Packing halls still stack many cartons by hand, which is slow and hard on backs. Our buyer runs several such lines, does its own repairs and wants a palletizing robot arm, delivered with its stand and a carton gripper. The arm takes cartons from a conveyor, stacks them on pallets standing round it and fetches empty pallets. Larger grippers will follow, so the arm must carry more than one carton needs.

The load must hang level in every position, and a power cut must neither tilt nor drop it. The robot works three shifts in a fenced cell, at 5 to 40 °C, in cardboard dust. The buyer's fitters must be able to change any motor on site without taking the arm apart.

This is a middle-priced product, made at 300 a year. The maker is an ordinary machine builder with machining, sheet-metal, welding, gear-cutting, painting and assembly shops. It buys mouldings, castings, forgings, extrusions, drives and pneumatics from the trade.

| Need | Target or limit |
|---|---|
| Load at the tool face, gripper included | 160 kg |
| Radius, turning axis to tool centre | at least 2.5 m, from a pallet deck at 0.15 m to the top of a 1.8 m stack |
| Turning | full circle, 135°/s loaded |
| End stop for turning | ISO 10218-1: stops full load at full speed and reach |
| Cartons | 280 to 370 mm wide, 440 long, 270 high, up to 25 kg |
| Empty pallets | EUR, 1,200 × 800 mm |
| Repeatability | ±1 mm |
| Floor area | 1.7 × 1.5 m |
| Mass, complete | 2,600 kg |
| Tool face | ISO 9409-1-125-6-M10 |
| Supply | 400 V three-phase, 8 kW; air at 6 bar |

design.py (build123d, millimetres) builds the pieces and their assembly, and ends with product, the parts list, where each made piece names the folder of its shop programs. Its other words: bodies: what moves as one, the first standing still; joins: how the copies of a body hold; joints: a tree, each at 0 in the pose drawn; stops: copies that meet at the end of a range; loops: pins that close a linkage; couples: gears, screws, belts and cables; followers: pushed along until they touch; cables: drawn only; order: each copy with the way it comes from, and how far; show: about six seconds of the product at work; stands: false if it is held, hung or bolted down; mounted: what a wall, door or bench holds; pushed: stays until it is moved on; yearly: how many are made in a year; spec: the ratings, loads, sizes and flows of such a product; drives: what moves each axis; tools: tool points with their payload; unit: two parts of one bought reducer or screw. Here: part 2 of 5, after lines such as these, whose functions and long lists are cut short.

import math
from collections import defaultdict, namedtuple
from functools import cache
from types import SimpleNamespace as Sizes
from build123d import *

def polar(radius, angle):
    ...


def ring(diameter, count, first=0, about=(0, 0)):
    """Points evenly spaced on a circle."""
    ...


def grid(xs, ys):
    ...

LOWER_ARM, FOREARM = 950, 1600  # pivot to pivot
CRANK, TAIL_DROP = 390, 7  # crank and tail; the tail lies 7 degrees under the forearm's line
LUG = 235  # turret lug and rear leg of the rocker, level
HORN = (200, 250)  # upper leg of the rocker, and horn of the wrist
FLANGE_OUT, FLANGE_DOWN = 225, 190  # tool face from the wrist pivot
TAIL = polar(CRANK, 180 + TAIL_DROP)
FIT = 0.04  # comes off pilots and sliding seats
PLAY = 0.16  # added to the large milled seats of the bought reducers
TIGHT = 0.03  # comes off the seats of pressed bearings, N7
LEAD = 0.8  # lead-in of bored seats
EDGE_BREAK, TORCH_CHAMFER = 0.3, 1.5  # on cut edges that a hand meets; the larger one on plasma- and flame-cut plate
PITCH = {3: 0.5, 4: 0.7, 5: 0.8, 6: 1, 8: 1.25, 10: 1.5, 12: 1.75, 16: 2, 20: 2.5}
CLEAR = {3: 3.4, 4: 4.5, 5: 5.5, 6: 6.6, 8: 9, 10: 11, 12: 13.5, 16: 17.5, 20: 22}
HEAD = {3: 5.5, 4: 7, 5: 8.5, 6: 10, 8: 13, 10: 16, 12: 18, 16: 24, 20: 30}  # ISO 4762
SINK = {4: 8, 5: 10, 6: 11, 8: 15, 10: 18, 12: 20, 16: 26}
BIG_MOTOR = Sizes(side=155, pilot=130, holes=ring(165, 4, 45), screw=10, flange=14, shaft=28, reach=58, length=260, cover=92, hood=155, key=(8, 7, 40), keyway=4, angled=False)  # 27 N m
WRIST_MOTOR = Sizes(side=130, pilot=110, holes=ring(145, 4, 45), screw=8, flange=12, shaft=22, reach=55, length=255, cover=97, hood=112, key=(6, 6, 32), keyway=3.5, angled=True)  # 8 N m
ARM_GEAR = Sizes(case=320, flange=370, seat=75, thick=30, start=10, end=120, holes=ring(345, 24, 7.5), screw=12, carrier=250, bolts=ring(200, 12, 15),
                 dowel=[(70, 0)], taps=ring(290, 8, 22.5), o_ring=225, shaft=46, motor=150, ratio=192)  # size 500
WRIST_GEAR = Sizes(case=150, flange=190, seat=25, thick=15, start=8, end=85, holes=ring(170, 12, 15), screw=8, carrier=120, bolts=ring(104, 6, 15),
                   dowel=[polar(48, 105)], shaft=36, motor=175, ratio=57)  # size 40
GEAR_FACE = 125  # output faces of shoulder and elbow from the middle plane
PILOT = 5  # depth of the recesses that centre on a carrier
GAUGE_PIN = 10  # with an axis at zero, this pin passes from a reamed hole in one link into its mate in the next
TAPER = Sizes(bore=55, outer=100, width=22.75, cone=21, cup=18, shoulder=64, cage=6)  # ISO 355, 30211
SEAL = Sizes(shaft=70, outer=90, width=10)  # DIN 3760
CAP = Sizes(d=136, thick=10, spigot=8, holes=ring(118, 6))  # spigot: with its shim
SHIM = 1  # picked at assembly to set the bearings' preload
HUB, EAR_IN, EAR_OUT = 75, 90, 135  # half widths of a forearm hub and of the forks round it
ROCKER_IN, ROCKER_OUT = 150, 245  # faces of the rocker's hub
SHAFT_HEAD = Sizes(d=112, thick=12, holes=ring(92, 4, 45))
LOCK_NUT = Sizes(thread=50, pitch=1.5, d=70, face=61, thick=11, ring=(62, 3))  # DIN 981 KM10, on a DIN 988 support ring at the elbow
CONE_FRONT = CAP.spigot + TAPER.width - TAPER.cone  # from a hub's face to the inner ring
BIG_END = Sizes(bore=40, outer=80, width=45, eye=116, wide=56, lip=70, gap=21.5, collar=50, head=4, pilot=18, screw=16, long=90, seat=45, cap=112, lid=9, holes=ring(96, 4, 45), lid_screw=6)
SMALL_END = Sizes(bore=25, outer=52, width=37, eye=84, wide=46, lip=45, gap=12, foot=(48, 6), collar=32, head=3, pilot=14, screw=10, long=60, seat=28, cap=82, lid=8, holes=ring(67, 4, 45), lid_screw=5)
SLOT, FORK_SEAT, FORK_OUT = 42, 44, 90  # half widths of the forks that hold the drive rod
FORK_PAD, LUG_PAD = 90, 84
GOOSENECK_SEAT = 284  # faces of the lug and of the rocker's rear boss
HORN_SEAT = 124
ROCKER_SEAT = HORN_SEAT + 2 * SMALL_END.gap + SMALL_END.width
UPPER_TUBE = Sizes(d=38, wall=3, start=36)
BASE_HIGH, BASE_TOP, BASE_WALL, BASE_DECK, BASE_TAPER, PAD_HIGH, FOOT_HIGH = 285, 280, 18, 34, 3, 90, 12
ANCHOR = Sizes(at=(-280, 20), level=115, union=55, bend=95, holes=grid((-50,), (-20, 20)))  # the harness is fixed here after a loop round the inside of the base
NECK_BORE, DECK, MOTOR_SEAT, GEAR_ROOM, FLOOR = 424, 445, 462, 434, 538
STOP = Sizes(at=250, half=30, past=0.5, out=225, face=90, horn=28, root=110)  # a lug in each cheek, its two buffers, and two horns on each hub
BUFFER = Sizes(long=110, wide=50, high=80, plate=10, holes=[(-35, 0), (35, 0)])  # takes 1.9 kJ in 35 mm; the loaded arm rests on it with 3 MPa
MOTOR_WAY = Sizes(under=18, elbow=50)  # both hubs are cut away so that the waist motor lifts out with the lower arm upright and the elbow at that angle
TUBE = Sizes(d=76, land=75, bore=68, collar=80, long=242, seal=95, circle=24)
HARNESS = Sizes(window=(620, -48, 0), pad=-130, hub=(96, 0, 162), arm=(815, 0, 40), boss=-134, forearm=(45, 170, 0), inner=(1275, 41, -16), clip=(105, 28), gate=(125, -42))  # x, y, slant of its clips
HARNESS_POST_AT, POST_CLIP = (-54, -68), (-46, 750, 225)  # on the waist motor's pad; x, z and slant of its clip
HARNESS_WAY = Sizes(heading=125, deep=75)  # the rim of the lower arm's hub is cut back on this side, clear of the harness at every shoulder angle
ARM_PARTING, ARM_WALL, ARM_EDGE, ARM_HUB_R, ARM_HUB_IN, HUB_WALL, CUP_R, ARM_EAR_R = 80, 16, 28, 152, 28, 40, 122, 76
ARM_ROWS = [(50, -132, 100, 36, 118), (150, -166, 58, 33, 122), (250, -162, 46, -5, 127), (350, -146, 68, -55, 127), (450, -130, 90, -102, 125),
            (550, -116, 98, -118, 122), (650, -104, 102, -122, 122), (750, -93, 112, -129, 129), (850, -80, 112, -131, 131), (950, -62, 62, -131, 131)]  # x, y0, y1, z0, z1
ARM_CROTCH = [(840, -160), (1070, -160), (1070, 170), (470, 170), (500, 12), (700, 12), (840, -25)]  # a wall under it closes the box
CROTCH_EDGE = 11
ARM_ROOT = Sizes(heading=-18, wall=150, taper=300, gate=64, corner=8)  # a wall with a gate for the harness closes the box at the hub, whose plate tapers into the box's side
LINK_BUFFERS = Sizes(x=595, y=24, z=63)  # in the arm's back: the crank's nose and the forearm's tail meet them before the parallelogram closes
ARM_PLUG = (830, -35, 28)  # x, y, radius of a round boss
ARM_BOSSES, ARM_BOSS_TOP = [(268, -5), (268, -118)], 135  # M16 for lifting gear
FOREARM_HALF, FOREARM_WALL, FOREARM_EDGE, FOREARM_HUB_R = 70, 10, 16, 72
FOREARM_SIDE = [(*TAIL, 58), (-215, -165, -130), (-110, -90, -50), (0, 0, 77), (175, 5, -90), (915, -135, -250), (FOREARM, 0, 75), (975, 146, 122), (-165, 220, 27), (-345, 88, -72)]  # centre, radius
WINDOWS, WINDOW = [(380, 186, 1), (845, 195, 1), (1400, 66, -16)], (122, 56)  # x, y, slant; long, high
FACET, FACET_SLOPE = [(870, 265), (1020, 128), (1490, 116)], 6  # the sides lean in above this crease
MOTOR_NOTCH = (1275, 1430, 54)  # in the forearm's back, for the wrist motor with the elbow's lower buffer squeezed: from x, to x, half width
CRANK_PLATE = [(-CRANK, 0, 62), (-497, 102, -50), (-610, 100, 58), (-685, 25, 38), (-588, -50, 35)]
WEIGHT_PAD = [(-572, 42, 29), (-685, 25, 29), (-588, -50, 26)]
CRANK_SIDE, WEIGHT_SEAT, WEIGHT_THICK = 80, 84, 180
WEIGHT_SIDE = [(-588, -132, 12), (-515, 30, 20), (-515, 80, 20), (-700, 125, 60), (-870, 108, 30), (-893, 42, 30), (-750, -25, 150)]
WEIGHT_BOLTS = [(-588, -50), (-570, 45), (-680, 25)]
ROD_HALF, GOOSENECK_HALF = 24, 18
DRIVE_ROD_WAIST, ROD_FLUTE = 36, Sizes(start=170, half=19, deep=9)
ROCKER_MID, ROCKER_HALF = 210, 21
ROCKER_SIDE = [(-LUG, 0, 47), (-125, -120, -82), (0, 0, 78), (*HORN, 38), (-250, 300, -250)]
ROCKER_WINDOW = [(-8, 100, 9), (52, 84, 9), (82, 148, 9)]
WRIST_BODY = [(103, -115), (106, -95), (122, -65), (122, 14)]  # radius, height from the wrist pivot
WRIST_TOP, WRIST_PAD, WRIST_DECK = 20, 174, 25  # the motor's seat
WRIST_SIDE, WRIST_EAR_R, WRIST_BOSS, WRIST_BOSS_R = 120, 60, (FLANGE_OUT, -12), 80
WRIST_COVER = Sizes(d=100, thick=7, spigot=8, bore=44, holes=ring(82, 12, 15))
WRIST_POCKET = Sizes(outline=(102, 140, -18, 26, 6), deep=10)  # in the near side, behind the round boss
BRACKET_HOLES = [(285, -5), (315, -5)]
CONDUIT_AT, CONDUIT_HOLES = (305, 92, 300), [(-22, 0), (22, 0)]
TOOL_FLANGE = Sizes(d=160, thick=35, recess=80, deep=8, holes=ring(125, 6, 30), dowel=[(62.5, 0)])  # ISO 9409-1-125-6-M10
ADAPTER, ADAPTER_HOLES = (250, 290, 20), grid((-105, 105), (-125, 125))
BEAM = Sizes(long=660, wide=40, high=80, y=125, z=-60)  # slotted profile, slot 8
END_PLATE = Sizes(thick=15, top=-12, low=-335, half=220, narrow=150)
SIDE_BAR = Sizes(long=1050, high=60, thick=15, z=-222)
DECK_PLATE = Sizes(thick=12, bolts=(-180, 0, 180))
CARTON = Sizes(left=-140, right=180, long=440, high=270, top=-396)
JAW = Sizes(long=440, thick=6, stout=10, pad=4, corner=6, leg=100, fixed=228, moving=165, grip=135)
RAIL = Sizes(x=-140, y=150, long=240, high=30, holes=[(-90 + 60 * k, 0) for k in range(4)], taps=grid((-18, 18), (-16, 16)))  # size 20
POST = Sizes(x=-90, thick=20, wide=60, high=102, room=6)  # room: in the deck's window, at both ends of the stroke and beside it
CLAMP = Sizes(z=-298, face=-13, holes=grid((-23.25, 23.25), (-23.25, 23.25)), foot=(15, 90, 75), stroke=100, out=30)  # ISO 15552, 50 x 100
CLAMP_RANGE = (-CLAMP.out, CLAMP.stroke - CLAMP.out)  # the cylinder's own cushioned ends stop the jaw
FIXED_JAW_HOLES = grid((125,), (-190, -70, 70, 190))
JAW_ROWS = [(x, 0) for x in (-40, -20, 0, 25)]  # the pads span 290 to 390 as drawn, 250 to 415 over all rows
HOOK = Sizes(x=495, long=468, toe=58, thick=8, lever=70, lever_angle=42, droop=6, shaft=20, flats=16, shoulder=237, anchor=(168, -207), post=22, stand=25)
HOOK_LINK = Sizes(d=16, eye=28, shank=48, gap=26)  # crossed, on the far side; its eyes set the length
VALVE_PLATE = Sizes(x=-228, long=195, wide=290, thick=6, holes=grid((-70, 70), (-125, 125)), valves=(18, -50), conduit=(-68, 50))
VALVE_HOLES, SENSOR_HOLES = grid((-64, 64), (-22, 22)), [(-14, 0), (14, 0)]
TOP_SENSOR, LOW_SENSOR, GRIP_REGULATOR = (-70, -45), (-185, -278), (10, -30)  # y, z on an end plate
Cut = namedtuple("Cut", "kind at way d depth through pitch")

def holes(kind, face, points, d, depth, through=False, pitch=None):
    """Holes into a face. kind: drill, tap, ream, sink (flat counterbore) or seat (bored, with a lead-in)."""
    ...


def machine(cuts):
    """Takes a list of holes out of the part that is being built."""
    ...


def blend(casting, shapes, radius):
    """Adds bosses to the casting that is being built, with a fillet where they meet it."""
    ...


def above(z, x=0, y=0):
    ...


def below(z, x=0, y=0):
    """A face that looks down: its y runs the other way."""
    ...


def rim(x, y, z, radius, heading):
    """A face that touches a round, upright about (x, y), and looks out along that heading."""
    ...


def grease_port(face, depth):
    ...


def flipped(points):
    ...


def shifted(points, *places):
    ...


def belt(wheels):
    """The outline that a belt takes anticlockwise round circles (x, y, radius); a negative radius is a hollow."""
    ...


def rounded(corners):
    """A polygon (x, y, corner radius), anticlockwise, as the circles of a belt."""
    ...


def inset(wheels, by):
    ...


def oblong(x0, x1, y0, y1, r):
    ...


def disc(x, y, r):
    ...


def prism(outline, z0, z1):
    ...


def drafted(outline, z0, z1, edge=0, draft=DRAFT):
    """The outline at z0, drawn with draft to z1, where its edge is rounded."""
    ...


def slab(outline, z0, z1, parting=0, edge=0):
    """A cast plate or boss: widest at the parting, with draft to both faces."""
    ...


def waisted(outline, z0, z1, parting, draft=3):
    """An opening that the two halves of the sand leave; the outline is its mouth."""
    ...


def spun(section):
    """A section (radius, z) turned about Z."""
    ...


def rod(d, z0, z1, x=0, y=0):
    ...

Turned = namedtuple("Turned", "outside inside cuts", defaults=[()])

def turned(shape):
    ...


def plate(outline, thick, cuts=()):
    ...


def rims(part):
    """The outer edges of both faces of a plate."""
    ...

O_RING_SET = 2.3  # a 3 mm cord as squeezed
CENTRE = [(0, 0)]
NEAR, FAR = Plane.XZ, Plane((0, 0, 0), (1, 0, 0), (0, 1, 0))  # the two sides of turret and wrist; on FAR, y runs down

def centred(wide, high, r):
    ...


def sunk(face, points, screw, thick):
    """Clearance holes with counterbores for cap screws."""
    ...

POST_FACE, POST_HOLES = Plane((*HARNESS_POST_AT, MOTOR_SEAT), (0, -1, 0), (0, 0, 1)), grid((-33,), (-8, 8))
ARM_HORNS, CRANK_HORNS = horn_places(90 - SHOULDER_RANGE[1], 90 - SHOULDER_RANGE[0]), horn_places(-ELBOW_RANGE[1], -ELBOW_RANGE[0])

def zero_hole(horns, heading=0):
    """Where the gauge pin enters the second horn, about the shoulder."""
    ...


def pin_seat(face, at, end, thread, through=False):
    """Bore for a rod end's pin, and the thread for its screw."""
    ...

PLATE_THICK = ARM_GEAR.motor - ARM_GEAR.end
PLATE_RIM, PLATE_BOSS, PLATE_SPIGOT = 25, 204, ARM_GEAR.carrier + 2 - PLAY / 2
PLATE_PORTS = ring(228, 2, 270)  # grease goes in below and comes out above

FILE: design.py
MOTOR_PLATE_CUTS = Sizes(
    bore=holes("seat", above(PLATE_THICK), CENTRE, BIG_MOTOR.pilot, PLATE_THICK + PILOT, True),
    motor=holes("tap", above(PLATE_THICK), BIG_MOTOR.holes, 10, 20),
    rim=holes("drill", above(PLATE_RIM), ARM_GEAR.taps, CLEAR[10], PLATE_RIM, True) + holes("tap", above(PLATE_RIM), PLATE_PORTS, 10, PLATE_RIM + PILOT, True, 1),
    sinks=holes("sink", above(PLATE_RIM), ARM_GEAR.taps, SINK[10], 11))


def make_motor_plate():
    with BuildPart() as part:
        add([rod(PLATE_SPIGOT, -PILOT, 0), rod(ARM_GEAR.case, 0, PLATE_RIM), rod(PLATE_BOSS, PLATE_RIM, PLATE_THICK)])
        chamfer(part.edges().group_by(Axis.Z)[0], LEAD)
        machine(sum(vars(MOTOR_PLATE_CUTS).values(), []))
    return part.part


# ---------------------------------------------------------------- lower arm
def carrier_seat(face):
    """Recess, threads and dowel hole for the output of an arm reducer; face lies on the recess's floor."""
    return (holes("seat", face.offset(PILOT), CENTRE, ARM_GEAR.carrier + PLAY, PILOT),
            holes("tap", face, ARM_GEAR.bolts, 16, HUB_WALL, True) + holes("ream", face, ARM_GEAR.dowel, 10, 12))


def stop_horns(places, parting, side):
    """Gussets on a hub, each with a head as wide as the buffer."""
    tip, horns = STOP.out + BUFFER.long / 2 + 4, []
    for at, hand in zip(places, (1, -1)):
        gusset = [(x, hand * y, 6) for x, y in ((100, 3), (tip - 3, 3), (tip - 3, STOP.horn + 3), (80, STOP.root))][::hand]
        head = oblong(tip - BUFFER.long - 6, tip, *sorted((0, hand * STOP.horn)), 4)
        horns += [slab(at * outline, *sorted((parting - side * low, side * high)), parting) for outline, low, high in ((belt(rounded(gusset)), 5, GEAR_FACE), (head, 3, STOP.face + BUFFER.wide))]
    return horns


def motor_way(down, z0, z1):
    """What a hub's rim lacks on that side, for changing the waist motor or for the harness."""
    return Rot(0, 0, down) * prism(oblong(MOTOR_WAY.under, 215, -300, 300, 10), z0, z1)


def fork_ear(face, at):
    return holes("seat", face, [at], SEAL.shaft, EAR_OUT - EAR_IN, True)


LINK_SEATS = [Plane((LINK_BUFFERS.x, LINK_BUFFERS.y, side * LINK_BUFFERS.z), (1, 0, 0), (0, 1, 0)) for side in (1, -1)]
ARM_CUTS = Sizes(
    recess=carrier_seat(above(GEAR_FACE))[0], near=fork_ear(above(EAR_OUT), (LOWER_ARM, 0)), far=fork_ear(below(-EAR_OUT), (LOWER_ARM, 0)),
    hub=carrier_seat(above(GEAR_FACE))[1],
    taps=holes("tap", below(-EAR_OUT, LOWER_ARM), SHAFT_HEAD.holes, 8, 20) + holes("tap", above(ARM_BOSS_TOP), ARM_BOSSES, 16, 26, True)
    + holes("tap", below(HARNESS.boss, *HARNESS.arm[:2]), CENTRE, 6, 13) + holes("tap", below(GEAR_FACE - HUB_WALL, *HARNESS.hub[:2]), CENTRE, 6, 13),
    buffers=[cut for face in LINK_SEATS for cut in holes("tap", face, BUFFER.holes, 8, 14)],
    zero=holes("ream", above(STOP.face + BUFFER.wide), zero_hole(ARM_HORNS), GAUGE_PIN, 15))


def arm_section(x, y0, y1, z0, z1, wall=0):
    """A section of the lower arm: flat sides, round edges, front and back drafted from the parting."""
    lean, r = math.tan(math.radians(1.5)), ARM_EDGE - wall
    y0, y1, z0, z1 = y0 + wall, y1 - wall, z0 + wall, z1 - wall
    up, down = (z1 - ARM_PARTING) * lean, (ARM_PARTING - z0) * lean
    face = Face(Wire.make_polygon([(y1, ARM_PARTING), (y1 - up, z1), (y0 + up, z1), (y0, ARM_PARTING), (y0 + down, z0), (y1 - down, z0)]))
    return Plane.YZ.offset(x) * face.fillet_2d(r, [v for v in face.vertices() if abs(v.Y - ARM_PARTING) > 1])


def lower_arm_body(stock=0):
    with BuildPart() as body:
        loft([arm_section(*row) for row in ARM_ROWS])
        add(Rot(0, 0, 180) * slab(disc(0, 0, ARM_HUB_R), ARM_HUB_IN, GEAR_FACE + PILOT + stock, ARM_PARTING))
        add(slab(disc(LOWER_ARM, 0, ARM_EAR_R), -EAR_OUT - stock, EAR_OUT + stock, ARM_PARTING))
        blend(body, [drafted(disc(*at, 26), 115, ARM_BOSS_TOP, 3, 10) for at in ARM_BOSSES], 4)
        add([drafted(disc(*HARNESS.arm[:2], 16), -118, HARNESS.boss, 2, 10), drafted(window_outline(*HARNESS.window, 16), -108, HARNESS.pad, 3, 10)])
        add(drafted(disc(*ARM_PLUG), 120, ARM_BOSS_TOP, 2, 10))
        for horn in stop_horns(ARM_HORNS, ARM_PARTING, 1):
            add(horn)
    return body.part


def crotch_outline(grown=0):
    return belt(inset(rounded([(x, y, 30) for x, y in ARM_CROTCH]), -grown))


def lower_arm_fork():
    """Between the ears and down the arm's back, with a seat for the two buffers."""
    half = BUFFER.long / 2 + 6
    with BuildPart() as fork:
        extrude(crotch_outline(), EAR_IN, both=True)
        fillet(fork.faces().filter_by(Axis.Z).edges(), CROTCH_EDGE)
        add(prism(oblong(LINK_BUFFERS.x - half, LINK_BUFFERS.x + half, 0, LINK_BUFFERS.y, 5), -EAR_OUT, EAR_OUT), mode=Mode.SUBTRACT)
    return fork.part


def harness_ways():
    """Where the hub's rim is cut back for the harness, and its gate into the box."""
    (x, y), half = HARNESS.gate, ARM_ROOT.gate / 2
    with BuildPart() as ways:
        add(motor_way(HARNESS_WAY.heading, 0, HARNESS_WAY.deep))
        fillet(ways.faces().sort_by(Axis.Z)[-1].edges(), ARM_ROOT.corner)
        gate = oblong(y - half, y + half, ARM_HUB_IN + ARM_WALL, GEAR_FACE - HUB_WALL - 1, ARM_ROOT.corner)
        add(Plane.YZ.offset(x) * prism(gate, -ARM_ROOT.gate, ARM_ROOT.gate))
    return ways.part


def lower_arm_room():
    floor = GEAR_FACE - HUB_WALL
    root = belt(rounded([(0, 0, 5), (ARM_ROOT.wall, 0, 5), (ARM_ROOT.wall, floor, ARM_ROOT.corner), (ARM_ROOT.taper, GEAR_FACE, 5), (ARM_ROOT.taper, 150, 5), (0, 150, 5)]))
    with BuildPart() as room:
        loft([arm_section(*row, ARM_WALL) for row in ARM_ROWS[:-1]])
        add(Rot(0, 0, ARM_ROOT.heading) * (NEAR * prism(root, -300, 300)), mode=Mode.SUBTRACT)
        add(Rot(0, 0, 180) * rod(2 * CUP_R, 0, floor))
        add(prism(crotch_outline(ARM_WALL), -EAR_OUT, EAR_OUT), mode=Mode.SUBTRACT)
        add(prism(window_outline(*HARNESS.window), -EAR_OUT - 10, -EAR_IN))
        add([motor_way(180, 0, floor), harness_ways()])
    return room.part


def make_lower_arm():
    with BuildPart() as arm:
        add(lower_arm_body())
        add([lower_arm_room(), lower_arm_fork()], mode=Mode.SUBTRACT)
        machine(sum(vars(ARM_CUTS).values(), []))
    return arm.part


# ---------------------------------------------------------------- crank, counterweights and drive rod
def fork_pin(at):
    """A fork for the drive rod: the pin's head slides in one ear, its end is drawn into the other."""
    return Sizes(head=holes("seat", above(FORK_OUT), [at], BIG_END.collar, FORK_OUT - SLOT, True), spot=holes("sink", above(-SLOT), [at], BIG_END.collar, FORK_SEAT - SLOT),
                 pilot=holes("ream", above(-FORK_SEAT), [at], BIG_END.bore, BIG_END.pilot),
                 thread=holes("tap", below(-FORK_OUT), flipped([at]), BIG_END.screw, FORK_OUT - FORK_SEAT - BIG_END.pilot, True))


CRANK_PARTING = -(SLOT + CRANK_SIDE) / 2
CRANK_CUTS = Sizes(zero=holes("ream", below(-STOP.face - BUFFER.wide), flipped(zero_hole(CRANK_HORNS)), GAUGE_PIN, 15),
                   recess=carrier_seat(below(-GEAR_FACE))[0], hub=carrier_seat(below(-GEAR_FACE))[1], **vars(fork_pin((-CRANK, 0))),
                   weights=holes("tap", above(WEIGHT_SEAT), WEIGHT_BOLTS, 20, WEIGHT_SEAT - SLOT, True) + holes("tap", below(-WEIGHT_SEAT), flipped(WEIGHT_BOLTS), 20, WEIGHT_SEAT - SLOT, True))
CRANK_SLOT = rounded([(-290, -130, 20), (-290, 190, 20), (-775, 190, 20), (-735, -45, 10), (-695, -4, 10), (-605, -4, 12), (-605, -55, 15), (-665, -120, 10), (-505, -175, 10),
                      (-535, -45, 15), (-475, -45, 12), (-445, -130, 12)])  # two webs stay


def crank_cup():
    return drafted(disc(0, 0, CUP_R + 1), 20 - SLOT, HUB_WALL - GEAR_FACE, draft=3).fuse(motor_way(MOTOR_WAY.elbow - 90, HUB_WALL - GEAR_FACE, 20 - SLOT))


def weight_pad_outline():
    return belt(WEIGHT_PAD)


def crank_body(stock=0):
    with BuildPart() as body:
        add(slab(belt([(0, 20, 120), (-255, 250, -200), (-CRANK, 0, 56)]), -CRANK_SIDE - 6, -SLOT - 4, CRANK_PARTING, 6))
        blend(body, slab(disc(0, 0, ARM_HUB_R), -GEAR_FACE - PILOT - stock, -SLOT, CRANK_PARTING), 3)
        for horn in stop_horns(CRANK_HORNS, CRANK_PARTING, -1):
            add(horn)
        add(slab(belt(CRANK_PLATE), -CRANK_SIDE, CRANK_SIDE, CRANK_PARTING, 5))
        add(slab(weight_pad_outline(), -WEIGHT_SEAT - stock, WEIGHT_SEAT + stock, CRANK_PARTING))
        blend(body, slab(disc(-CRANK, 0, FORK_PAD / 2), -FORK_OUT - stock, FORK_OUT + stock, CRANK_PARTING), 3)
    return body.part


def make_crank():
    with BuildPart() as crank:
        add(crank_body())
        add([prism(belt(CRANK_SLOT), -SLOT, SLOT), crank_cup()], mode=Mode.SUBTRACT)
        machine(sum(vars(CRANK_CUTS).values(), []))
    return crank.part


WEIGHT_CUTS = holes("drill", above(WEIGHT_THICK), WEIGHT_BOLTS, CLEAR[20], WEIGHT_THICK, True)


def make_counterweight():  # flame-cut, as the foundry pours no section this thick
    with BuildPart() as weight:
        extrude(belt(rounded(WEIGHT_SIDE)), WEIGHT_THICK, dir=(0, 0, 1))
        chamfer(rims(weight), TORCH_CHAMFER)
        machine(WEIGHT_CUTS)
    return weight.part


ROD_ENDS = [(0, 0), (LOWER_ARM, 0)]
EYE_DEPTH = (BIG_END.wide + BIG_END.width) / 2
ROD_CUTS = Sizes(seats=holes("seat", above(BIG_END.wide / 2), ROD_ENDS, BIG_END.outer - TIGHT, EYE_DEPTH),
                 lips=holes("sink", above(-BIG_END.width / 2), ROD_ENDS, BIG_END.lip, BIG_END.wide - EYE_DEPTH, True),
                 taps=holes("tap", above(BIG_END.wide / 2), shifted(BIG_END.holes, *ROD_ENDS), BIG_END.lid_screw, 15),
                 ways=holes("drill", above(BIG_END.wide / 2), shifted(BIG_END.holes, *ROD_ENDS), BIG_END.lid_screw - PITCH[BIG_END.lid_screw], BIG_END.wide, True))
DRIVE_ROD_SIDE = [(0, 0, 54), (190, -600 - DRIVE_ROD_WAIST, -600), (LOWER_ARM - 190, -600 - DRIVE_ROD_WAIST, -600), (LOWER_ARM, 0, 54),
                  (LOWER_ARM - 190, 600 + DRIVE_ROD_WAIST, -600), (190, 600 + DRIVE_ROD_WAIST, -600)]
GOOSENECK_SIDE = [(0, 0, 50), (160, -75, -108), (880, -95, 85), (LOWER_ARM, 0, 50), (848, -72, -45), (150, -60, 158)]  # it bows over the shoulder motor


def rod_body(side, half, edge, stock=0):
    with BuildPart() as body:
        add(slab(belt(side), -half, half, edge=edge))
        blend(body, [slab(disc(*at, BIG_END.eye / 2), -BIG_END.wide / 2 - stock, BIG_END.wide / 2 + stock) for at in ROD_ENDS], BIG_END.wide / 2 - half - 1)
    return body.part


def drive_rod_body(stock=0):
    outline = belt([(x, 0, ROD_FLUTE.half) for x in (ROD_FLUTE.start, LOWER_ARM - ROD_FLUTE.start)])
    flutes = [drafted(outline, side * (ROD_HALF + 1), side * (ROD_HALF - ROD_FLUTE.deep), 5, 15) for side in (1, -1)]
    return rod_body(DRIVE_ROD_SIDE, ROD_HALF, 9, stock) - flutes


def gooseneck_body(stock=0):
    return rod_body(GOOSENECK_SIDE, GOOSENECK_HALF, 10, stock)


def make_drive_rod():
    with BuildPart() as part:
        add(drive_rod_body())
        machine(sum(vars(ROD_CUTS).values(), []))
    return part.part


def make_gooseneck_rod():
    with BuildPart() as part:
        add(gooseneck_body())
        machine(sum(vars(ROD_CUTS).values(), []))
    return part.part


# ---------------------------------------------------------------- forearm and rocker
FOREARM_HUBS = [(0, 0), (FOREARM, 0)]
FOREARM_PORTS = [rim(0, 0, 0, FOREARM_SIDE[3][2], -25), rim(FOREARM, 0, 0, FOREARM_SIDE[6][2], -80)]  # grease goes in between the bearings and out past the lips
INNER_SEAT = Plane((*HARNESS.inner[:2], 10), (*polar(-1, HARNESS.inner[2]), 0), (*polar(1, HARNESS.inner[2] + 90), 0))  # a boss on the floor for a clip, reached through the notch
FOREARM_CUTS = Sizes(near=holes("seat", above(HUB), FOREARM_HUBS, TAPER.outer, HUB, True), far=holes("seat", below(-HUB), FOREARM_HUBS, TAPER.outer, HUB, True), **vars(fork_pin(TAIL)),
                     taps=[cut for face in (above(HUB), below(-HUB)) for cut in holes("tap", face, shifted(CAP.holes, *FOREARM_HUBS), 6, 15)]
                     + holes("tap", below(-FOREARM_HALF, *HARNESS.forearm[:2]), CENTRE, 6, FOREARM_WALL, True) + holes("tap", INNER_SEAT, CENTRE, 6, 11)
                     + [cut for face in FOREARM_PORTS for cut in grease_port(face, 29)])
TAIL_SLOT = rounded([(-490, -150, 15), (-180, -150, 15), (-180, -22, 15), (-305, -7, 30), (-325, 70, 15), (-490, 70, 15)])


def facets(half):
    """What each side of the forearm lacks above its crease."""
    wedge = prism(oblong(FOREARM / 4, FOREARM + 20, -80, 330, 10), half - 30, half + 30)
    for a, b in zip(FACET, FACET[1:]):
        along = (Vector(b) - Vector(a)).normalized()
        wedge = wedge.split(Plane((*a, half), along, Vector(0, 0, 1).rotate(Axis((0, 0, 0), along), -FACET_SLOPE)))
    return [wedge, wedge.mirror(Plane.XY)]


def forearm_body(stock=0):
    with BuildPart() as body:
        add(slab(belt(FOREARM_SIDE), -FOREARM_HALF, FOREARM_HALF, edge=FOREARM_EDGE))
        add(facets(FOREARM_HALF), mode=Mode.SUBTRACT)
        blend(body, [slab(disc(*at, FOREARM_HUB_R), -HUB - stock, HUB + stock) for at in FOREARM_HUBS], 4)
        blend(body, slab(disc(*TAIL, FORK_PAD / 2), -FORK_OUT - stock, FORK_OUT + stock), 10)
    return body.part


def window_outline(x, y, slant, grown=0):
    dx, dy = polar((WINDOW[0] - WINDOW[1]) / 2, slant)
    return belt([(x - dx, y - dy, WINDOW[1] / 2 + grown), (x + dx, y + dy, WINDOW[1] / 2 + grown)])


def forearm_room():
    inner = FOREARM_HALF - FOREARM_WALL
    with BuildPart() as room:
        add(slab(belt(inset(FOREARM_SIDE, FOREARM_WALL)), -inner, inner, edge=FOREARM_EDGE - FOREARM_WALL))
        add(facets(inner), mode=Mode.SUBTRACT)
        add([rod(2 * FOREARM_HUB_R - 4, -HUB, HUB, *at) for at in FOREARM_HUBS], mode=Mode.SUBTRACT)
        add([prism(belt(inset(TAIL_SLOT, -14)), -HUB, HUB), INNER_SEAT * drafted(disc(0, 0, 14), -14, 0, draft=10)], mode=Mode.SUBTRACT)
        add([prism(window_outline(*window), -HUB, HUB) for window in WINDOWS])
        add(Plane.XZ * prism(oblong(*MOTOR_NOTCH[:2], -MOTOR_NOTCH[2], MOTOR_NOTCH[2], 12), -200, -118))
    return room.part


def make_forearm():
    with BuildPart() as forearm:
        add(forearm_body())
        add([forearm_room(), prism(belt(TAIL_SLOT), -SLOT, SLOT)], mode=Mode.SUBTRACT)
        machine(sum(vars(FOREARM_CUTS).values(), []))
    return forearm.part


ROCKER_WIDE = ROCKER_OUT - ROCKER_IN
ROCKER_PORT = rim(0, 0, ROCKER_MID, ROCKER_SIDE[2][2], -80)
ROCKER_CUTS = Sizes(near=holes("seat", above(ROCKER_OUT), CENTRE, TAPER.outer, ROCKER_WIDE / 2, True), far=holes("seat", below(ROCKER_IN), CENTRE, TAPER.outer, ROCKER_WIDE / 2, True),
                    rear=pin_seat(above(GOOSENECK_SEAT), (-LUG, 0), BIG_END, 31), horn=pin_seat(below(ROCKER_SEAT), flipped([HORN])[0], SMALL_END, 21),
                    taps=[cut for face in (above(ROCKER_OUT), below(ROCKER_IN)) for cut in holes("tap", face, CAP.holes, 6, 15)] + grease_port(ROCKER_PORT, 29))


def rocker_body(stock=0):
    with BuildPart() as body:
        add(slab(belt(ROCKER_SIDE), ROCKER_MID - ROCKER_HALF, ROCKER_MID + ROCKER_HALF, ROCKER_MID, 8))
        add(waisted(belt(inset(ROCKER_WINDOW, -2)), ROCKER_MID - 25, ROCKER_MID + 25, ROCKER_MID), mode=Mode.SUBTRACT)
        blend(body, slab(disc(0, 0, FOREARM_HUB_R), ROCKER_IN - stock, ROCKER_OUT + stock, ROCKER_MID), 10)
        blend(body, drafted(disc(-LUG, 0, 33), ROCKER_MID, GOOSENECK_SEAT + stock, draft=3), 6)
        blend(body, drafted(disc(*HORN, 26), ROCKER_MID, ROCKER_SEAT - stock, draft=3), 3)
    return body.part


def make_rocker():
    with BuildPart() as rocker:
        add(rocker_body())
        machine(sum(vars(ROCKER_CUTS).values(), []))
    return rocker.part


# ---------------------------------------------------------------- upper rod
UPPER_EYE = Turned([(SMALL_END.eye, -SMALL_END.wide / 2, SMALL_END.wide / 2)], [(SMALL_END.lip, -SMALL_END.wide / 2, -SMALL_END.width / 2), (SMALL_END.outer - 0.8, -SMALL_END.width / 2, SMALL_END.wide / 2)],
                   holes("seat", above(SMALL_END.wide / 2), CENTRE, SMALL_END.outer - TIGHT, (SMALL_END.wide + SMALL_END.width) / 2)  # bored after welding
                   + holes("tap", above(SMALL_END.wide / 2), SMALL_END.holes, SMALL_END.lid_screw, 12)
                   + holes("sink", Plane.YZ.offset(SMALL_END.eye / 2), CENTRE, UPPER_TUBE.d + 0.2, SMALL_END.eye / 2 - UPPER_TUBE.start))


def make_upper_rod_eye():
    return turned(UPPER_EYE)


def make_upper_rod_tube():
    with BuildPart() as tube:
        with BuildSketch(Plane.YZ.offset(UPPER_TUBE.start)):
            Circle(UPPER_TUBE.d / 2)
            Circle(UPPER_TUBE.d / 2 - UPPER_TUBE.wall, mode=Mode.SUBTRACT)
        extrude(amount=FOREARM - 2 * UPPER_TUBE.start)
    return tube.part


# ---------------------------------------------------------------- wrist, about its pivot
WRIST_LOW = WRIST_BODY[0][1]
WRIST_PORTS = ring(150, 2)  # grease inlet and vent; the outlet is in the reducer's flange
WRIST_ZERO, FLANGE_MARKS = 6, (0, 90, 180, 270)  # gauge holes: one in the housing's front, four in the flange's rim
WRIST_CUTS = Sizes(
    gear=holes("seat", below(WRIST_LOW, FLANGE_OUT), CENTRE, WRIST_GEAR.case + PLAY / 2, 50, True),
    motor=holes("seat", above(WRIST_TOP, FLANGE_OUT), CENTRE, WRIST_MOTOR.pilot, WRIST_DECK, True),
    near=fork_ear(NEAR.offset(EAR_OUT), (0, 0)), far=fork_ear(FAR.offset(EAR_OUT), (0, 0)),
    horn=pin_seat(NEAR.offset(HORN_SEAT), HORN, SMALL_END, HORN_SEAT - EAR_IN - SMALL_END.pilot, True),
    zero=holes("ream", rim(FLANGE_OUT, 0, WRIST_BODY[1][1] - 8, WRIST_BODY[1][0], 0), CENTRE, WRIST_ZERO, 10),
    gland=holes("sink", NEAR.offset(EAR_OUT), [WRIST_BOSS], WRIST_COVER.bore + 8, O_RING_SET),
    cover=holes("seat", NEAR.offset(EAR_OUT - O_RING_SET), [WRIST_BOSS], WRIST_COVER.bore, 50),
    taps=holes("tap", below(WRIST_LOW, FLANGE_OUT), WRIST_GEAR.holes, 8, 18) + holes("tap", NEAR.offset(EAR_OUT), SHAFT_HEAD.holes, 8, 20)
    + holes("tap", above(WRIST_TOP, FLANGE_OUT), WRIST_MOTOR.holes, 8, 15) + holes("tap", above(WRIST_TOP, FLANGE_OUT), WRIST_PORTS, 10, WRIST_DECK, True, 1)
    + holes("tap", NEAR.offset(EAR_OUT), shifted(WRIST_COVER.holes, WRIST_BOSS), 4, 12) + holes("tap", FAR.offset(HORN_SEAT), flipped(BRACKET_HOLES), 8, 18)
    + holes("tap", FAR.offset(WRIST_SIDE), flipped([HARNESS.clip]), 6, 12))


def wrist_body(stock=0):
    x, z = WRIST_BOSS
    with BuildPart() as body:
        add(Pos(FLANGE_OUT, 0) * spun([(0, WRIST_LOW - stock), (WRIST_BODY[0][0], WRIST_LOW - stock), *WRIST_BODY[1:], (WRIST_PAD / 2, WRIST_TOP - 4), (WRIST_PAD / 2, WRIST_TOP + stock), (0, WRIST_TOP + stock)]))
        add(NEAR * slab(belt([(0, 0, WRIST_EAR_R - 4), (100, -130, -85), (x, z, 52)]), -WRIST_SIDE, WRIST_SIDE, edge=8))
        add(NEAR * drafted(belt([(x - 125, 15, 26), (x + 5, z + 10, 58), (*HORN, 47)]), 0, WRIST_SIDE + 1, 8))
        blend(body, NEAR * slab(disc(0, 0, WRIST_EAR_R), -EAR_OUT - stock, EAR_OUT + stock), 10)
        add(NEAR * drafted(disc(x, z, WRIST_BOSS_R), 0, EAR_OUT - 3, 10))
        blend(body, NEAR * drafted(disc(x, z, WRIST_COVER.d / 2 + 4), EAR_IN, EAR_OUT + stock), 2.5)
        blend(body, NEAR * drafted(disc(*HORN, 30), EAR_IN, HORN_SEAT + stock), 2.5)
        add(NEAR * drafted(oblong(268, 332, -26, 16, 12), 0, -HORN_SEAT - stock))
        add(NEAR * drafted(oblong(*WRIST_POCKET.outline), WRIST_SIDE + 2, WRIST_SIDE - WRIST_POCKET.deep, 3, draft=3), mode=Mode.SUBTRACT)
    return body.part


def wrist_gap(stock=0):
    """Between the ears, and over the motor's seat."""
    top = WRIST_BODY[-1][1] - 1
    with BuildPart() as gap:
        add(NEAR * prism(belt(rounded([(-100, -110, 10), (96, -110, 10), (96, top, 5), (380, top, 1), (380, 330, 10), (-100, 330, 10)])), -EAR_IN, EAR_IN))
        add(rod(WRIST_PAD, top, WRIST_TOP + stock, FLANGE_OUT), mode=Mode.SUBTRACT)
    return gap.part


def wrist_room():
    return Pos(FLANGE_OUT, 0) * spun([(0, WRIST_LOW + 50), (85, WRIST_LOW + 50), (95, WRIST_LOW + 60), (95, WRIST_TOP - WRIST_DECK), (0, WRIST_TOP - WRIST_DECK)])


def make_wrist_housing():
    with BuildPart() as wrist:
        add(wrist_body())
        add([wrist_gap(), wrist_room()], mode=Mode.SUBTRACT)
        machine(sum(vars(WRIST_CUTS).values(), []))
    return wrist.part


ROUND_COVER = Turned([(WRIST_COVER.bore - 0.1, -WRIST_COVER.spigot, 0), (WRIST_COVER.d, 0, WRIST_COVER.thick)], [(0, -WRIST_COVER.spigot, WRIST_COVER.thick)],
                     sunk(above(WRIST_COVER.thick), WRIST_COVER.holes, 4, WRIST_COVER.thick))

FLANGE = Turned([(TOOL_FLANGE.d, 0, TOOL_FLANGE.thick + PILOT)],
                [(TOOL_FLANGE.recess, 0, TOOL_FLANGE.deep), (40, TOOL_FLANGE.deep, TOOL_FLANGE.thick), (WRIST_GEAR.carrier, TOOL_FLANGE.thick, TOOL_FLANGE.thick + PILOT)],
                sunk(below(0), flipped(WRIST_GEAR.bolts), 10, TOOL_FLANGE.thick) + holes("tap", below(0), TOOL_FLANGE.holes, 10, 18)
                + holes("ream", below(0), TOOL_FLANGE.dowel, 10, 10) + holes("ream", above(TOOL_FLANGE.thick), WRIST_GEAR.dowel, 10, 12))
FLANGE_ZERO = [cut for heading in FLANGE_MARKS for cut in holes("ream", rim(0, 0, 22, TOOL_FLANGE.d / 2, heading), CENTRE, WRIST_ZERO, 8)]


def make_wrist_cover():
    return turned(ROUND_COVER)


def make_tool_flange():
    return turned(FLANGE._replace(cuts=FLANGE.cuts + FLANGE_ZERO))


Angle = namedtuple("Angle", "leg drop wide thick radius leg_holes drop_holes")


def angle(shape):
    """Sheet bent square. The leg lies along -X with its outside on z = 0; the other side stands up, with its outside on x = 0."""
    t, r = shape.thick, shape.radius
    with BuildPart() as part:
        with BuildSketch(Plane.XZ) as side:
            Polygon((-shape.leg, 0), (0, 0), (0, shape.drop), (-t, shape.drop), (-t, t), (-shape.leg, t), align=None)
            fillet(side.vertices().sort_by_distance((0, 0, 0))[0], r + t)
            fillet(side.vertices().sort_by_distance((-t, t, 0))[0], r)
        extrude(amount=shape.wide / 2, both=True)
        add([rod(d, 0, t, x, y) for x, y, d in shape.leg_holes] + [Plane.YZ * rod(d, -t, 0, y, z) for z, y, d in shape.drop_holes], mode=Mode.SUBTRACT)
    return part.part


BRACKET_REACH = HORN_SEAT + 4 - CONDUIT_AT[1]
CONDUIT_BRACKET = Angle(58, CONDUIT_AT[2] + 22, 64, 4, 4, [(-BRACKET_REACH, 0, 30)] + [(-BRACKET_REACH, y, CLEAR[5]) for y, _ in CONDUIT_HOLES],
                        [(CONDUIT_AT[2] - z, x - CONDUIT_AT[0], CLEAR[8]) for x, z in BRACKET_HOLES])


def make_conduit_bracket():
    return angle(CONDUIT_BRACKET)


ANCHOR_DROP = BASE_HIGH - BASE_DECK - ANCHOR.level
HARNESS_BRACKET = Angle(70, ANCHOR_DROP + 50, 100, 8, 12, [(*at, CLEAR[8]) for at in ANCHOR.holes], [(ANCHOR_DROP, 0, TUBE.bore)])
UNION_FACE = Plane((-HARNESS_BRACKET.thick, 0, ANCHOR.union), (0, 0, -1), (-1, 0, 0))
UNION_CUTS = holes("tap", UNION_FACE, CENTRE, 20, HARNESS_BRACKET.thick, True, 1.5)


def make_harness_bracket():
    with BuildPart() as bracket:
        add(angle(HARNESS_BRACKET))
        machine(UNION_CUTS)
    return bracket.part


HARNESS_POST = Angle(46, POST_CLIP[1] - MOTOR_SEAT + 14, 36, 6, 9, [], [])
POST_SEAT = Plane((-HARNESS_POST.thick, POST_CLIP[0] - HARNESS_POST_AT[0], POST_CLIP[1] - MOTOR_SEAT), (0, 0, 1), (-1, 0, 0))
HARNESS_POST_CUTS = holes("drill", above(HARNESS_POST.thick), POST_HOLES, CLEAR[8], HARNESS_POST.thick, True) + holes("tap", POST_SEAT, CENTRE, 6, HARNESS_POST.thick, True)


def make_harness_post():  # holds the harness on the turret's side of the shoulder
    with BuildPart() as post:
        add(angle(HARNESS_POST))
        machine(HARNESS_POST_CUTS)
    return post.part


# ---------------------------------------------------------------- shafts, spacers, caps and pins
SHAFT_SHOULDER = EAR_OUT - HUB + CONE_FRONT
SLEEVE_START = EAR_OUT + HUB - CONE_FRONT
ELBOW_STACK, WRIST_STACK = EAR_OUT + ROCKER_OUT - CONE_FRONT + LOCK_NUT.ring[1], 2 * EAR_OUT + 2  # from under the head to the nut


def shaft(stack):
    """The head lies below z = 0; then the seal's land, a shoulder clear of the cage, the seat (g6: the cones slide on and the nut clamps them) and the thread."""
    land, end = SHAFT_SHOULDER - TAPER.cage, stack + LOCK_NUT.thick + 2
    return Turned([(SHAFT_HEAD.d, -SHAFT_HEAD.thick, 0), (SEAL.shaft - 0.02, 0, land), (TAPER.shoulder, land, SHAFT_SHOULDER), (TAPER.bore - 0.02, SHAFT_SHOULDER, stack - 4), (LOCK_NUT.thread, stack - 4, end)],
                  [(0, -SHAFT_HEAD.thick, end)], sunk(below(-SHAFT_HEAD.thick), SHAFT_HEAD.holes, 8, SHAFT_HEAD.thick))


def bush(outer, bore, long):
    return Turned([(outer, 0, long)], [(bore, 0, long)])


def sleeve(long, cones):
    """A seal's land, stepped down at each end that bears on a cone."""
    steps = [(TAPER.shoulder, 0, TAPER.cage), (SEAL.shaft - 0.02, TAPER.cage, long - TAPER.cage * (cones - 1)), (TAPER.shoulder, long - TAPER.cage, long)]
    return Turned(steps[:cones + 1], [(SLIP_BORE, 0, long)])


def rod_pin(end, head):
    top = end.gap + end.width
    return Turned([(end.bore - 0.02, 1 - end.pilot, top), (end.collar - 0.02, top, top + head)], [(CLEAR[end.screw], 1 - end.pilot, end.seat), (SINK[end.screw], end.seat, top + head)])


def rod_cap(end, bore=0):
    spigot = (end.wide - end.width) / 2
    return Turned([(end.outer - FIT, -spigot, 0), (end.cap, 0, end.lid)], [(end.lip, -spigot, 2), (bore, 2, end.lid)], sunk(above(end.lid), end.holes, end.lid_screw, end.lid))


ELBOW_SHAFT, WRIST_SHAFT = shaft(ELBOW_STACK), shaft(WRIST_STACK)
SLIP_BORE = TAPER.bore + 0.05
HUB_SPACER = bush(66, SLIP_BORE, 2 * (HUB - CAP.spigot - TAPER.width))
ROCKER_SPACER = bush(66, SLIP_BORE, ROCKER_WIDE - 2 * (CAP.spigot + TAPER.width))
ELBOW_SLEEVE = sleeve(EAR_OUT + ROCKER_IN + CONE_FRONT - SLEEVE_START, 2)
WRIST_SLEEVE = sleeve(WRIST_STACK - SLEEVE_START, 1)
SEAL_CAP = Turned([(TAPER.outer - FIT, SHIM - CAP.spigot, 0), (CAP.d, 0, CAP.thick)], [(SEAL.outer, SHIM - CAP.spigot, CAP.thick - 4), (SEAL.shaft + 2, CAP.thick - 4, CAP.thick)], sunk(above(CAP.thick), CAP.holes, 6, CAP.thick))
BLIND_CAP = Turned([*SEAL_CAP.outside, (TAPER.outer, CAP.thick, CAP.thick + 4)], [(SEAL.outer, SHIM - CAP.spigot, CAP.thick - 2), (0, CAP.thick - 2, CAP.thick + 4)], SEAL_CAP.cuts)
FORK_PIN, BIG_PIN, SMALL_PIN = rod_pin(BIG_END, FORK_OUT - BIG_END.width / 2), rod_pin(BIG_END, BIG_END.head), rod_pin(SMALL_END, SMALL_END.head)
BIG_SPACER = bush(BIG_END.collar - 0.5, BIG_END.bore + 0.1, BIG_END.gap)
SMALL_SPACER = Turned([(SMALL_END.foot[0], 0, SMALL_END.foot[1]), (SMALL_END.collar + 2, SMALL_END.foot[1], SMALL_END.gap)], [(SMALL_END.bore + 0.1, 0, SMALL_END.gap)])  # its foot spreads the load on the wrist's aluminium
BIG_CAP, RING_CAP, SMALL_CAP = rod_cap(BIG_END), rod_cap(BIG_END, BIG_END.collar + 2), rod_cap(SMALL_END)
CAP_PORT = grease_port(above(BIG_END.lid), BIG_END.lid - 2)


def make_elbow_shaft():
    return turned(ELBOW_SHAFT)


def make_wrist_shaft():
    return turned(WRIST_SHAFT)


def make_hub_spacer():
    return turned(HUB_SPACER)


def make_rocker_spacer():
    return turned(ROCKER_SPACER)


def make_elbow_sleeve():
    return turned(ELBOW_SLEEVE)


def make_wrist_sleeve():
    return turned(WRIST_SLEEVE)


def make_seal_cap():
    return turned(SEAL_CAP)


def make_rocker_cap():
    return turned(BLIND_CAP)


def make_drive_rod_pin():
    return turned(FORK_PIN)


def make_gooseneck_pin():
    return turned(BIG_PIN)


def make_upper_rod_pin():
    return turned(SMALL_PIN)


def make_large_pin_spacer():
    return turned(BIG_SPACER)


def make_small_pin_spacer():
    return turned(SMALL_SPACER)


def make_gooseneck_cap():
    return turned(BIG_CAP._replace(cuts=BIG_CAP.cuts + CAP_PORT))


def make_drive_rod_cap():
    return turned(RING_CAP)


def make_upper_rod_cap():
    return turned(SMALL_CAP)


# ---------------------------------------------------------------- gripper
ADAPTER_CUTS = Sizes(under=sunk(below(-ADAPTER[2]), TOOL_FLANGE.holes, 10, ADAPTER[2]) + holes("drill", below(-ADAPTER[2]), ADAPTER_HOLES, CLEAR[8], ADAPTER[2], True),
                     dowel=holes("ream", above(0), TOOL_FLANGE.dowel, 10, 12))


def make_adapter_plate():
    with BuildPart() as adapter:
        Box(*ADAPTER, align=(Align.CENTER, Align.CENTER, Align.MAX))
        add(rod(TOOL_FLANGE.recess - FIT, 0, PILOT))
        chamfer(adapter.edges().group_by(Axis.Z)[-1], LEAD)
        machine(ADAPTER_CUTS.under + ADAPTER_CUTS.dowel)
    return adapter.part


BEAM_PORTS = [(0, -BEAM.wide / 2), (0, BEAM.wide / 2)]
BEAM_CUTS = [cut for face in (Plane.YZ, Plane((0, 0, 0), (0, -1, 0), (-1, 0, 0))) for cut in holes("tap", face.offset(BEAM.long / 2), BEAM_PORTS, 8, 24)]
SLOT_LIP = 4.5
T_SLOT = [(-4, 0), (-4, -SLOT_LIP), (-10, -SLOT_LIP), (-10, -7.5), (-5, -12.5), (5, -12.5), (10, -7.5), (10, -SLOT_LIP), (4, -SLOT_LIP), (4, 0)]


def beam_section():
    half = BEAM.wide / 2
    with BuildSketch() as section:
        RectangleRounded(BEAM.wide, BEAM.high, 4)
        with Locations(*[Pos(0, y) * Rot(0, 0, turn) * Pos(0, half) for y, turns in ((half, (0, 90, 270)), (-half, (90, 180, 270))) for turn in turns]):
            Polygon(*T_SLOT, align=None, mode=Mode.SUBTRACT)
        with Locations(BEAM_PORTS):
            Circle(3.4, mode=Mode.SUBTRACT)
        RectangleRounded(28, 14, 4, mode=Mode.SUBTRACT)
    return section.face()


def make_cross_beam():
    with BuildPart() as beam:
        extrude(Plane.YZ * beam_section(), BEAM.long / 2, both=True)
        machine(BEAM_CUTS)
    return beam.part


END_X = BEAM.long / 2 + END_PLATE.thick / 2
BEAM_SCREWS = shifted(BEAM_PORTS, (-BEAM.y, BEAM.z), (BEAM.y, BEAM.z))
BAR_SCREWS = (SIDE_BAR.z - 15, SIDE_BAR.z + 15)
END_CUTS = (holes("drill", above(END_PLATE.thick), BEAM_SCREWS, CLEAR[8], END_PLATE.thick, True)
            + holes("tap", above(END_PLATE.thick), shifted(SENSOR_HOLES, TOP_SENSOR, LOW_SENSOR, GRIP_REGULATOR), 5, END_PLATE.thick, True)
            + [Cut("tap", Vector(way * END_PLATE.half, z, END_PLATE.thick / 2), Vector(-way, 0, 0), 8, 22, False, PITCH[8]) for way in (1, -1) for z in BAR_SCREWS]
            + [Cut("tap", Vector(y, END_PLATE.low, END_PLATE.thick / 2), Vector(0, 1, 0), 8, 20, False, PITCH[8]) for y in DECK_PLATE.bolts])


def end_plate_outline():
    half = [(END_PLATE.half, END_PLATE.low, 3), (END_PLATE.half, -180, 10), (END_PLATE.narrow, -105, 20), (END_PLATE.narrow, END_PLATE.top, 8)]
    return (belt(rounded(half + [(-y, z, r) for y, z, r in half[::-1]])) - oblong(-135, 135, -295, -135, 30)).face()


def make_end_plate():
    return plate(end_plate_outline(), END_PLATE.thick, END_CUTS)


BAR_CUTS = (sunk(above(SIDE_BAR.thick), grid((-END_X, END_X), BAR_SCREWS), 8, SIDE_BAR.thick)
            + holes("ream", above(SIDE_BAR.thick), grid((-HOOK.x, HOOK.x), (SIDE_BAR.z,)), 23, SIDE_BAR.thick, True)
            + holes("drill", above(SIDE_BAR.thick), grid((-HOOK.anchor[0], HOOK.anchor[0]), HOOK.anchor[1:]), CLEAR[8], SIDE_BAR.thick, True))


def make_side_bar():
    with BuildPart() as bar:
        with Locations((0, SIDE_BAR.z)):
            Box(SIDE_BAR.long, SIDE_BAR.high, SIDE_BAR.thick, align=(Align.CENTER, Align.CENTER, Align.MIN))
        machine(BAR_CUTS)
    return bar.part


FOOT_X = CLAMP.face - CLAMP.foot[0] / 2
FOOT_SCREWS, POST_SCREWS = grid((0,), (-35, 35)), grid((0,), (-18, 18))
RAILS = [(RAIL.x, -RAIL.y), (RAIL.x, RAIL.y)]
DECK_SCREWS = grid((-END_X, END_X), DECK_PLATE.bolts)
DECK_CUTS = (holes("drill", above(DECK_PLATE.thick), DECK_SCREWS + shifted(FOOT_SCREWS, (FOOT_X, 0)), CLEAR[8], DECK_PLATE.thick, True)
             + holes("tap", above(DECK_PLATE.thick), shifted(RAIL.holes, *RAILS), 5, DECK_PLATE.thick, True)
             + holes("tap", above(DECK_PLATE.thick), shifted(FIXED_JAW_HOLES, *JAW_ROWS), 8, DECK_PLATE.thick, True))


def deck_outline():
    half = BEAM.long / 2 + END_PLATE.thick
    post_way = Pos(POST.x - sum(CLAMP_RANGE) / 2, 0) * centred(CLAMP.stroke + POST.thick + 2 * POST.room, POST.wide + 2 * POST.room, POST.room)
    windows = [post_way, oblong(200, 300, -170, 170, 25), oblong(-300, -220, -110, 110, 25)]
    return (oblong(-half, half, -END_PLATE.half, END_PLATE.half, 4) - windows).face()


def make_deck_plate():
    return plate(deck_outline(), DECK_PLATE.thick, DECK_CUTS)


DECK_UNDER = END_PLATE.low - DECK_PLATE.thick
JAW_TOP = DECK_UNDER - RAIL.high
FOOT_CUTS = Sizes(face=holes("seat", Plane.YZ.offset(CLAMP.foot[0] / 2), [(0, CLAMP.z - END_PLATE.low)], 40, CLAMP.foot[0], True)
                  + holes("drill", Plane.YZ.offset(CLAMP.foot[0] / 2), shifted(CLAMP.holes, (0, CLAMP.z - END_PLATE.low)), CLEAR[8], CLAMP.foot[0], True),
                  under=holes("tap", below(0), FOOT_SCREWS, 8, 20))
POST_CUTS = holes("drill", Plane.YZ.offset(POST.thick / 2), [(0, CLAMP.z - JAW_TOP)], 16.5, POST.thick, True) + holes("tap", below(0), POST_SCREWS, 8, 22)


def make_cylinder_foot():
    with BuildPart() as foot:
        Box(*CLAMP.foot, align=(Align.CENTER, Align.CENTER, Align.MIN))
        machine(FOOT_CUTS.face + FOOT_CUTS.under)
    return foot.part


def make_jaw_post():
    with BuildPart() as post:
        Box(POST.thick, POST.wide, POST.high, align=(Align.CENTER, Align.CENTER, Align.MIN))
        machine(POST_CUTS)
    return post.part


FIXED_X, MOVING_X = CARTON.right + JAW.pad + JAW.thick, CARTON.left - JAW.pad - JAW.stout
CARRIAGE_SCREWS = shifted(RAIL.taps, (POST.x, -RAIL.y), (POST.x, RAIL.y))
FIXED_JAW = Angle(JAW.leg, JAW.fixed, JAW.long, JAW.thick, 1.5 * JAW.thick, [(x - FIXED_X, y, CLEAR[8]) for x, y in FIXED_JAW_HOLES], [])
MOVING_JAW = Angle(JAW.leg, JAW.moving, JAW.long, JAW.stout, 1.5 * JAW.stout,
                   [(MOVING_X - x, y, CLEAR[5]) for x, y in CARRIAGE_SCREWS] + [(MOVING_X - POST.x, y, CLEAR[8]) for _, y in POST_SCREWS], [])


def make_fixed_jaw():
    return angle(FIXED_JAW)


def make_moving_jaw():
    return angle(MOVING_JAW)


def make_jaw_pad():
    return plate(centred(JAW.long - 10, JAW.grip, JAW.corner), JAW.pad)


LEVER_PIN = polar(HOOK.lever, HOOK.lever_angle)
LINK_PIN = polar(HOOK.lever, HOOK.lever_angle + 180)
HOOK_CUTS, LINK_HOOK_CUTS = (holes("tap", above(HOOK.thick), [pin], 8, HOOK.thick, True) for pin in (LEVER_PIN, LINK_PIN))
LINK_SPAN = 2 * math.hypot(HOOK.x, polar(HOOK.lever, HOOK.lever_angle + HOOK.droop)[1])
LINK_LONG = round(LINK_SPAN) - 2 * HOOK_LINK.gap
LINK_CUTS = holes("tap", above(LINK_LONG / 2), CENTRE, 10, 28) + holes("tap", below(-LINK_LONG / 2), CENTRE, 10, 28)
HOOK_END = HOOK.shoulder + HOOK.thick - 0.5
HOOK_SHAFT = Turned([(HOOK.shaft, -HOOK_END, HOOK_END)], [(0, -HOOK_END, HOOK_END)], holes("tap", above(HOOK_END), CENTRE, 8, 20) + holes("tap", below(-HOOK_END), CENTRE, 8, 20))


def hook_outline(link=False):
    lobe = [(-95, -45, -22), (*LINK_PIN, 14)] if link else []
    with BuildSketch() as sketch:
        add(belt([(0, 0, 24), (*LEVER_PIN, 14), (-22, 42, -20), (26 - HOOK.long, 22, -10), (6 - HOOK.long, HOOK.toe, 4), (-HOOK.long, 0, 13), *lobe]))
        with BuildSketch(mode=Mode.SUBTRACT):
            Circle(HOOK.shaft / 2 + 0.1)
            Rectangle(2 * HOOK.shaft, HOOK.flats + 0.2, mode=Mode.INTERSECT)
    return sketch.face()


def make_pallet_hook():
    return plate(hook_outline(), HOOK.thick, HOOK_CUTS)


def make_link_hook():  # a pallet hook with a second lever under its shaft
    return plate(hook_outline(link=True), HOOK.thick, LINK_HOOK_CUTS)


def make_hook_link():
    with BuildPart() as part:
        Cylinder(HOOK_LINK.d / 2, LINK_LONG)
        machine(LINK_CUTS)
    return part.part


def make_hook_shaft():
    with BuildPart() as part:
        Cylinder(HOOK.shaft / 2, 2 * HOOK_END)
        with Locations(*[(0, y * (HOOK.flats / 2 + 5), z * (HOOK.shoulder + 5)) for y, z in grid((1, -1), (1, -1))]):
            Box(HOOK.shaft, 10, 10, mode=Mode.SUBTRACT)
        machine(HOOK_SHAFT.cuts)
    return part.part


VALVE_CUTS = holes("tap", above(VALVE_PLATE.thick), shifted(VALVE_HOLES, VALVE_PLATE.valves) + shifted(CONDUIT_HOLES, VALVE_PLATE.conduit), 5, VALVE_PLATE.thick, True)


def valve_plate_outline():
    with BuildSketch() as sketch:
        RectangleRounded(VALVE_PLATE.long, VALVE_PLATE.wide, 8)
        with Locations(VALVE_PLATE.holes):
            Circle(CLEAR[8] / 2, mode=Mode.SUBTRACT)
        with Locations(VALVE_PLATE.conduit):
            Circle(15, mode=Mode.SUBTRACT)
        with Locations(VALVE_PLATE.valves):
            RectangleRounded(96, 56, 8, mode=Mode.SUBTRACT)
    return sketch.face()


def make_valve_plate():
    return plate(valve_plate_outline(), VALVE_PLATE.thick, VALVE_CUTS)


ANCHOR_CUTS, LEVER_SLEEVE = holes("tap", above(HOOK.stand), CENTRE, 8, HOOK.stand, True), bush(16, 10.2, 15.7)


def make_anchor_post():
    return plate(disc(0, 0, HOOK.post / 2), HOOK.stand, ANCHOR_CUTS)


def make_lever_sleeve():
    return turned(LEVER_SLEEVE)


# ---------------------------------------------------------------- bought: standard parts
def hexagon(flats, z0, z1):
    return prism(Face(Wire.make_polygon(ring(flats / math.cos(math.radians(30)), 6))), z0, z1)


def band(bore, outer, z0, z1):
    return spun([(bore / 2, z0), (outer / 2, z0), (outer / 2, z1), (bore / 2, z1)])


def block(x0, x1, y0, y1, z0, z1, r=2):
    return prism(oblong(x0, x1, y0, y1, r), z0, z1)


def unit(solids, less=()):
    """A bought part, from plain solids."""
    with BuildPart() as part:
        add(solids)
        if less:
            add(less, mode=Mode.SUBTRACT)
    return part.part


def make_screw(d, long):
    r, key = HEAD[d] / 2, {3: 2.5, 4: 3, 5: 4, 6: 5, 8: 6, 10: 8, 12: 10, 16: 14, 20: 17}[d]
    return unit(spun([(0, -long), (d / 2 - 0.5, -long), (d / 2, 0.5 - long), (d / 2, 0), (r, 0), (r, 0.9 * d), (r - 0.1 * d, d), (0, d)]), [hexagon(key, 0.45 * d, d)])


def make_shoulder_screw(long):
    return unit([rod(8, -13, -2.8), rod(6.25, -2.8, 0), rod(9.97, 0, long), rod(16, long, long + 7)], [hexagon(5, long + 2.8, long + 7)])


def make_washer(bore, outer, thick):
    return unit(band(bore, outer, 0, thick))


def make_dowel(d, long):
    return turned(Turned([(d, 0, long)], [(0, 0, long)]))
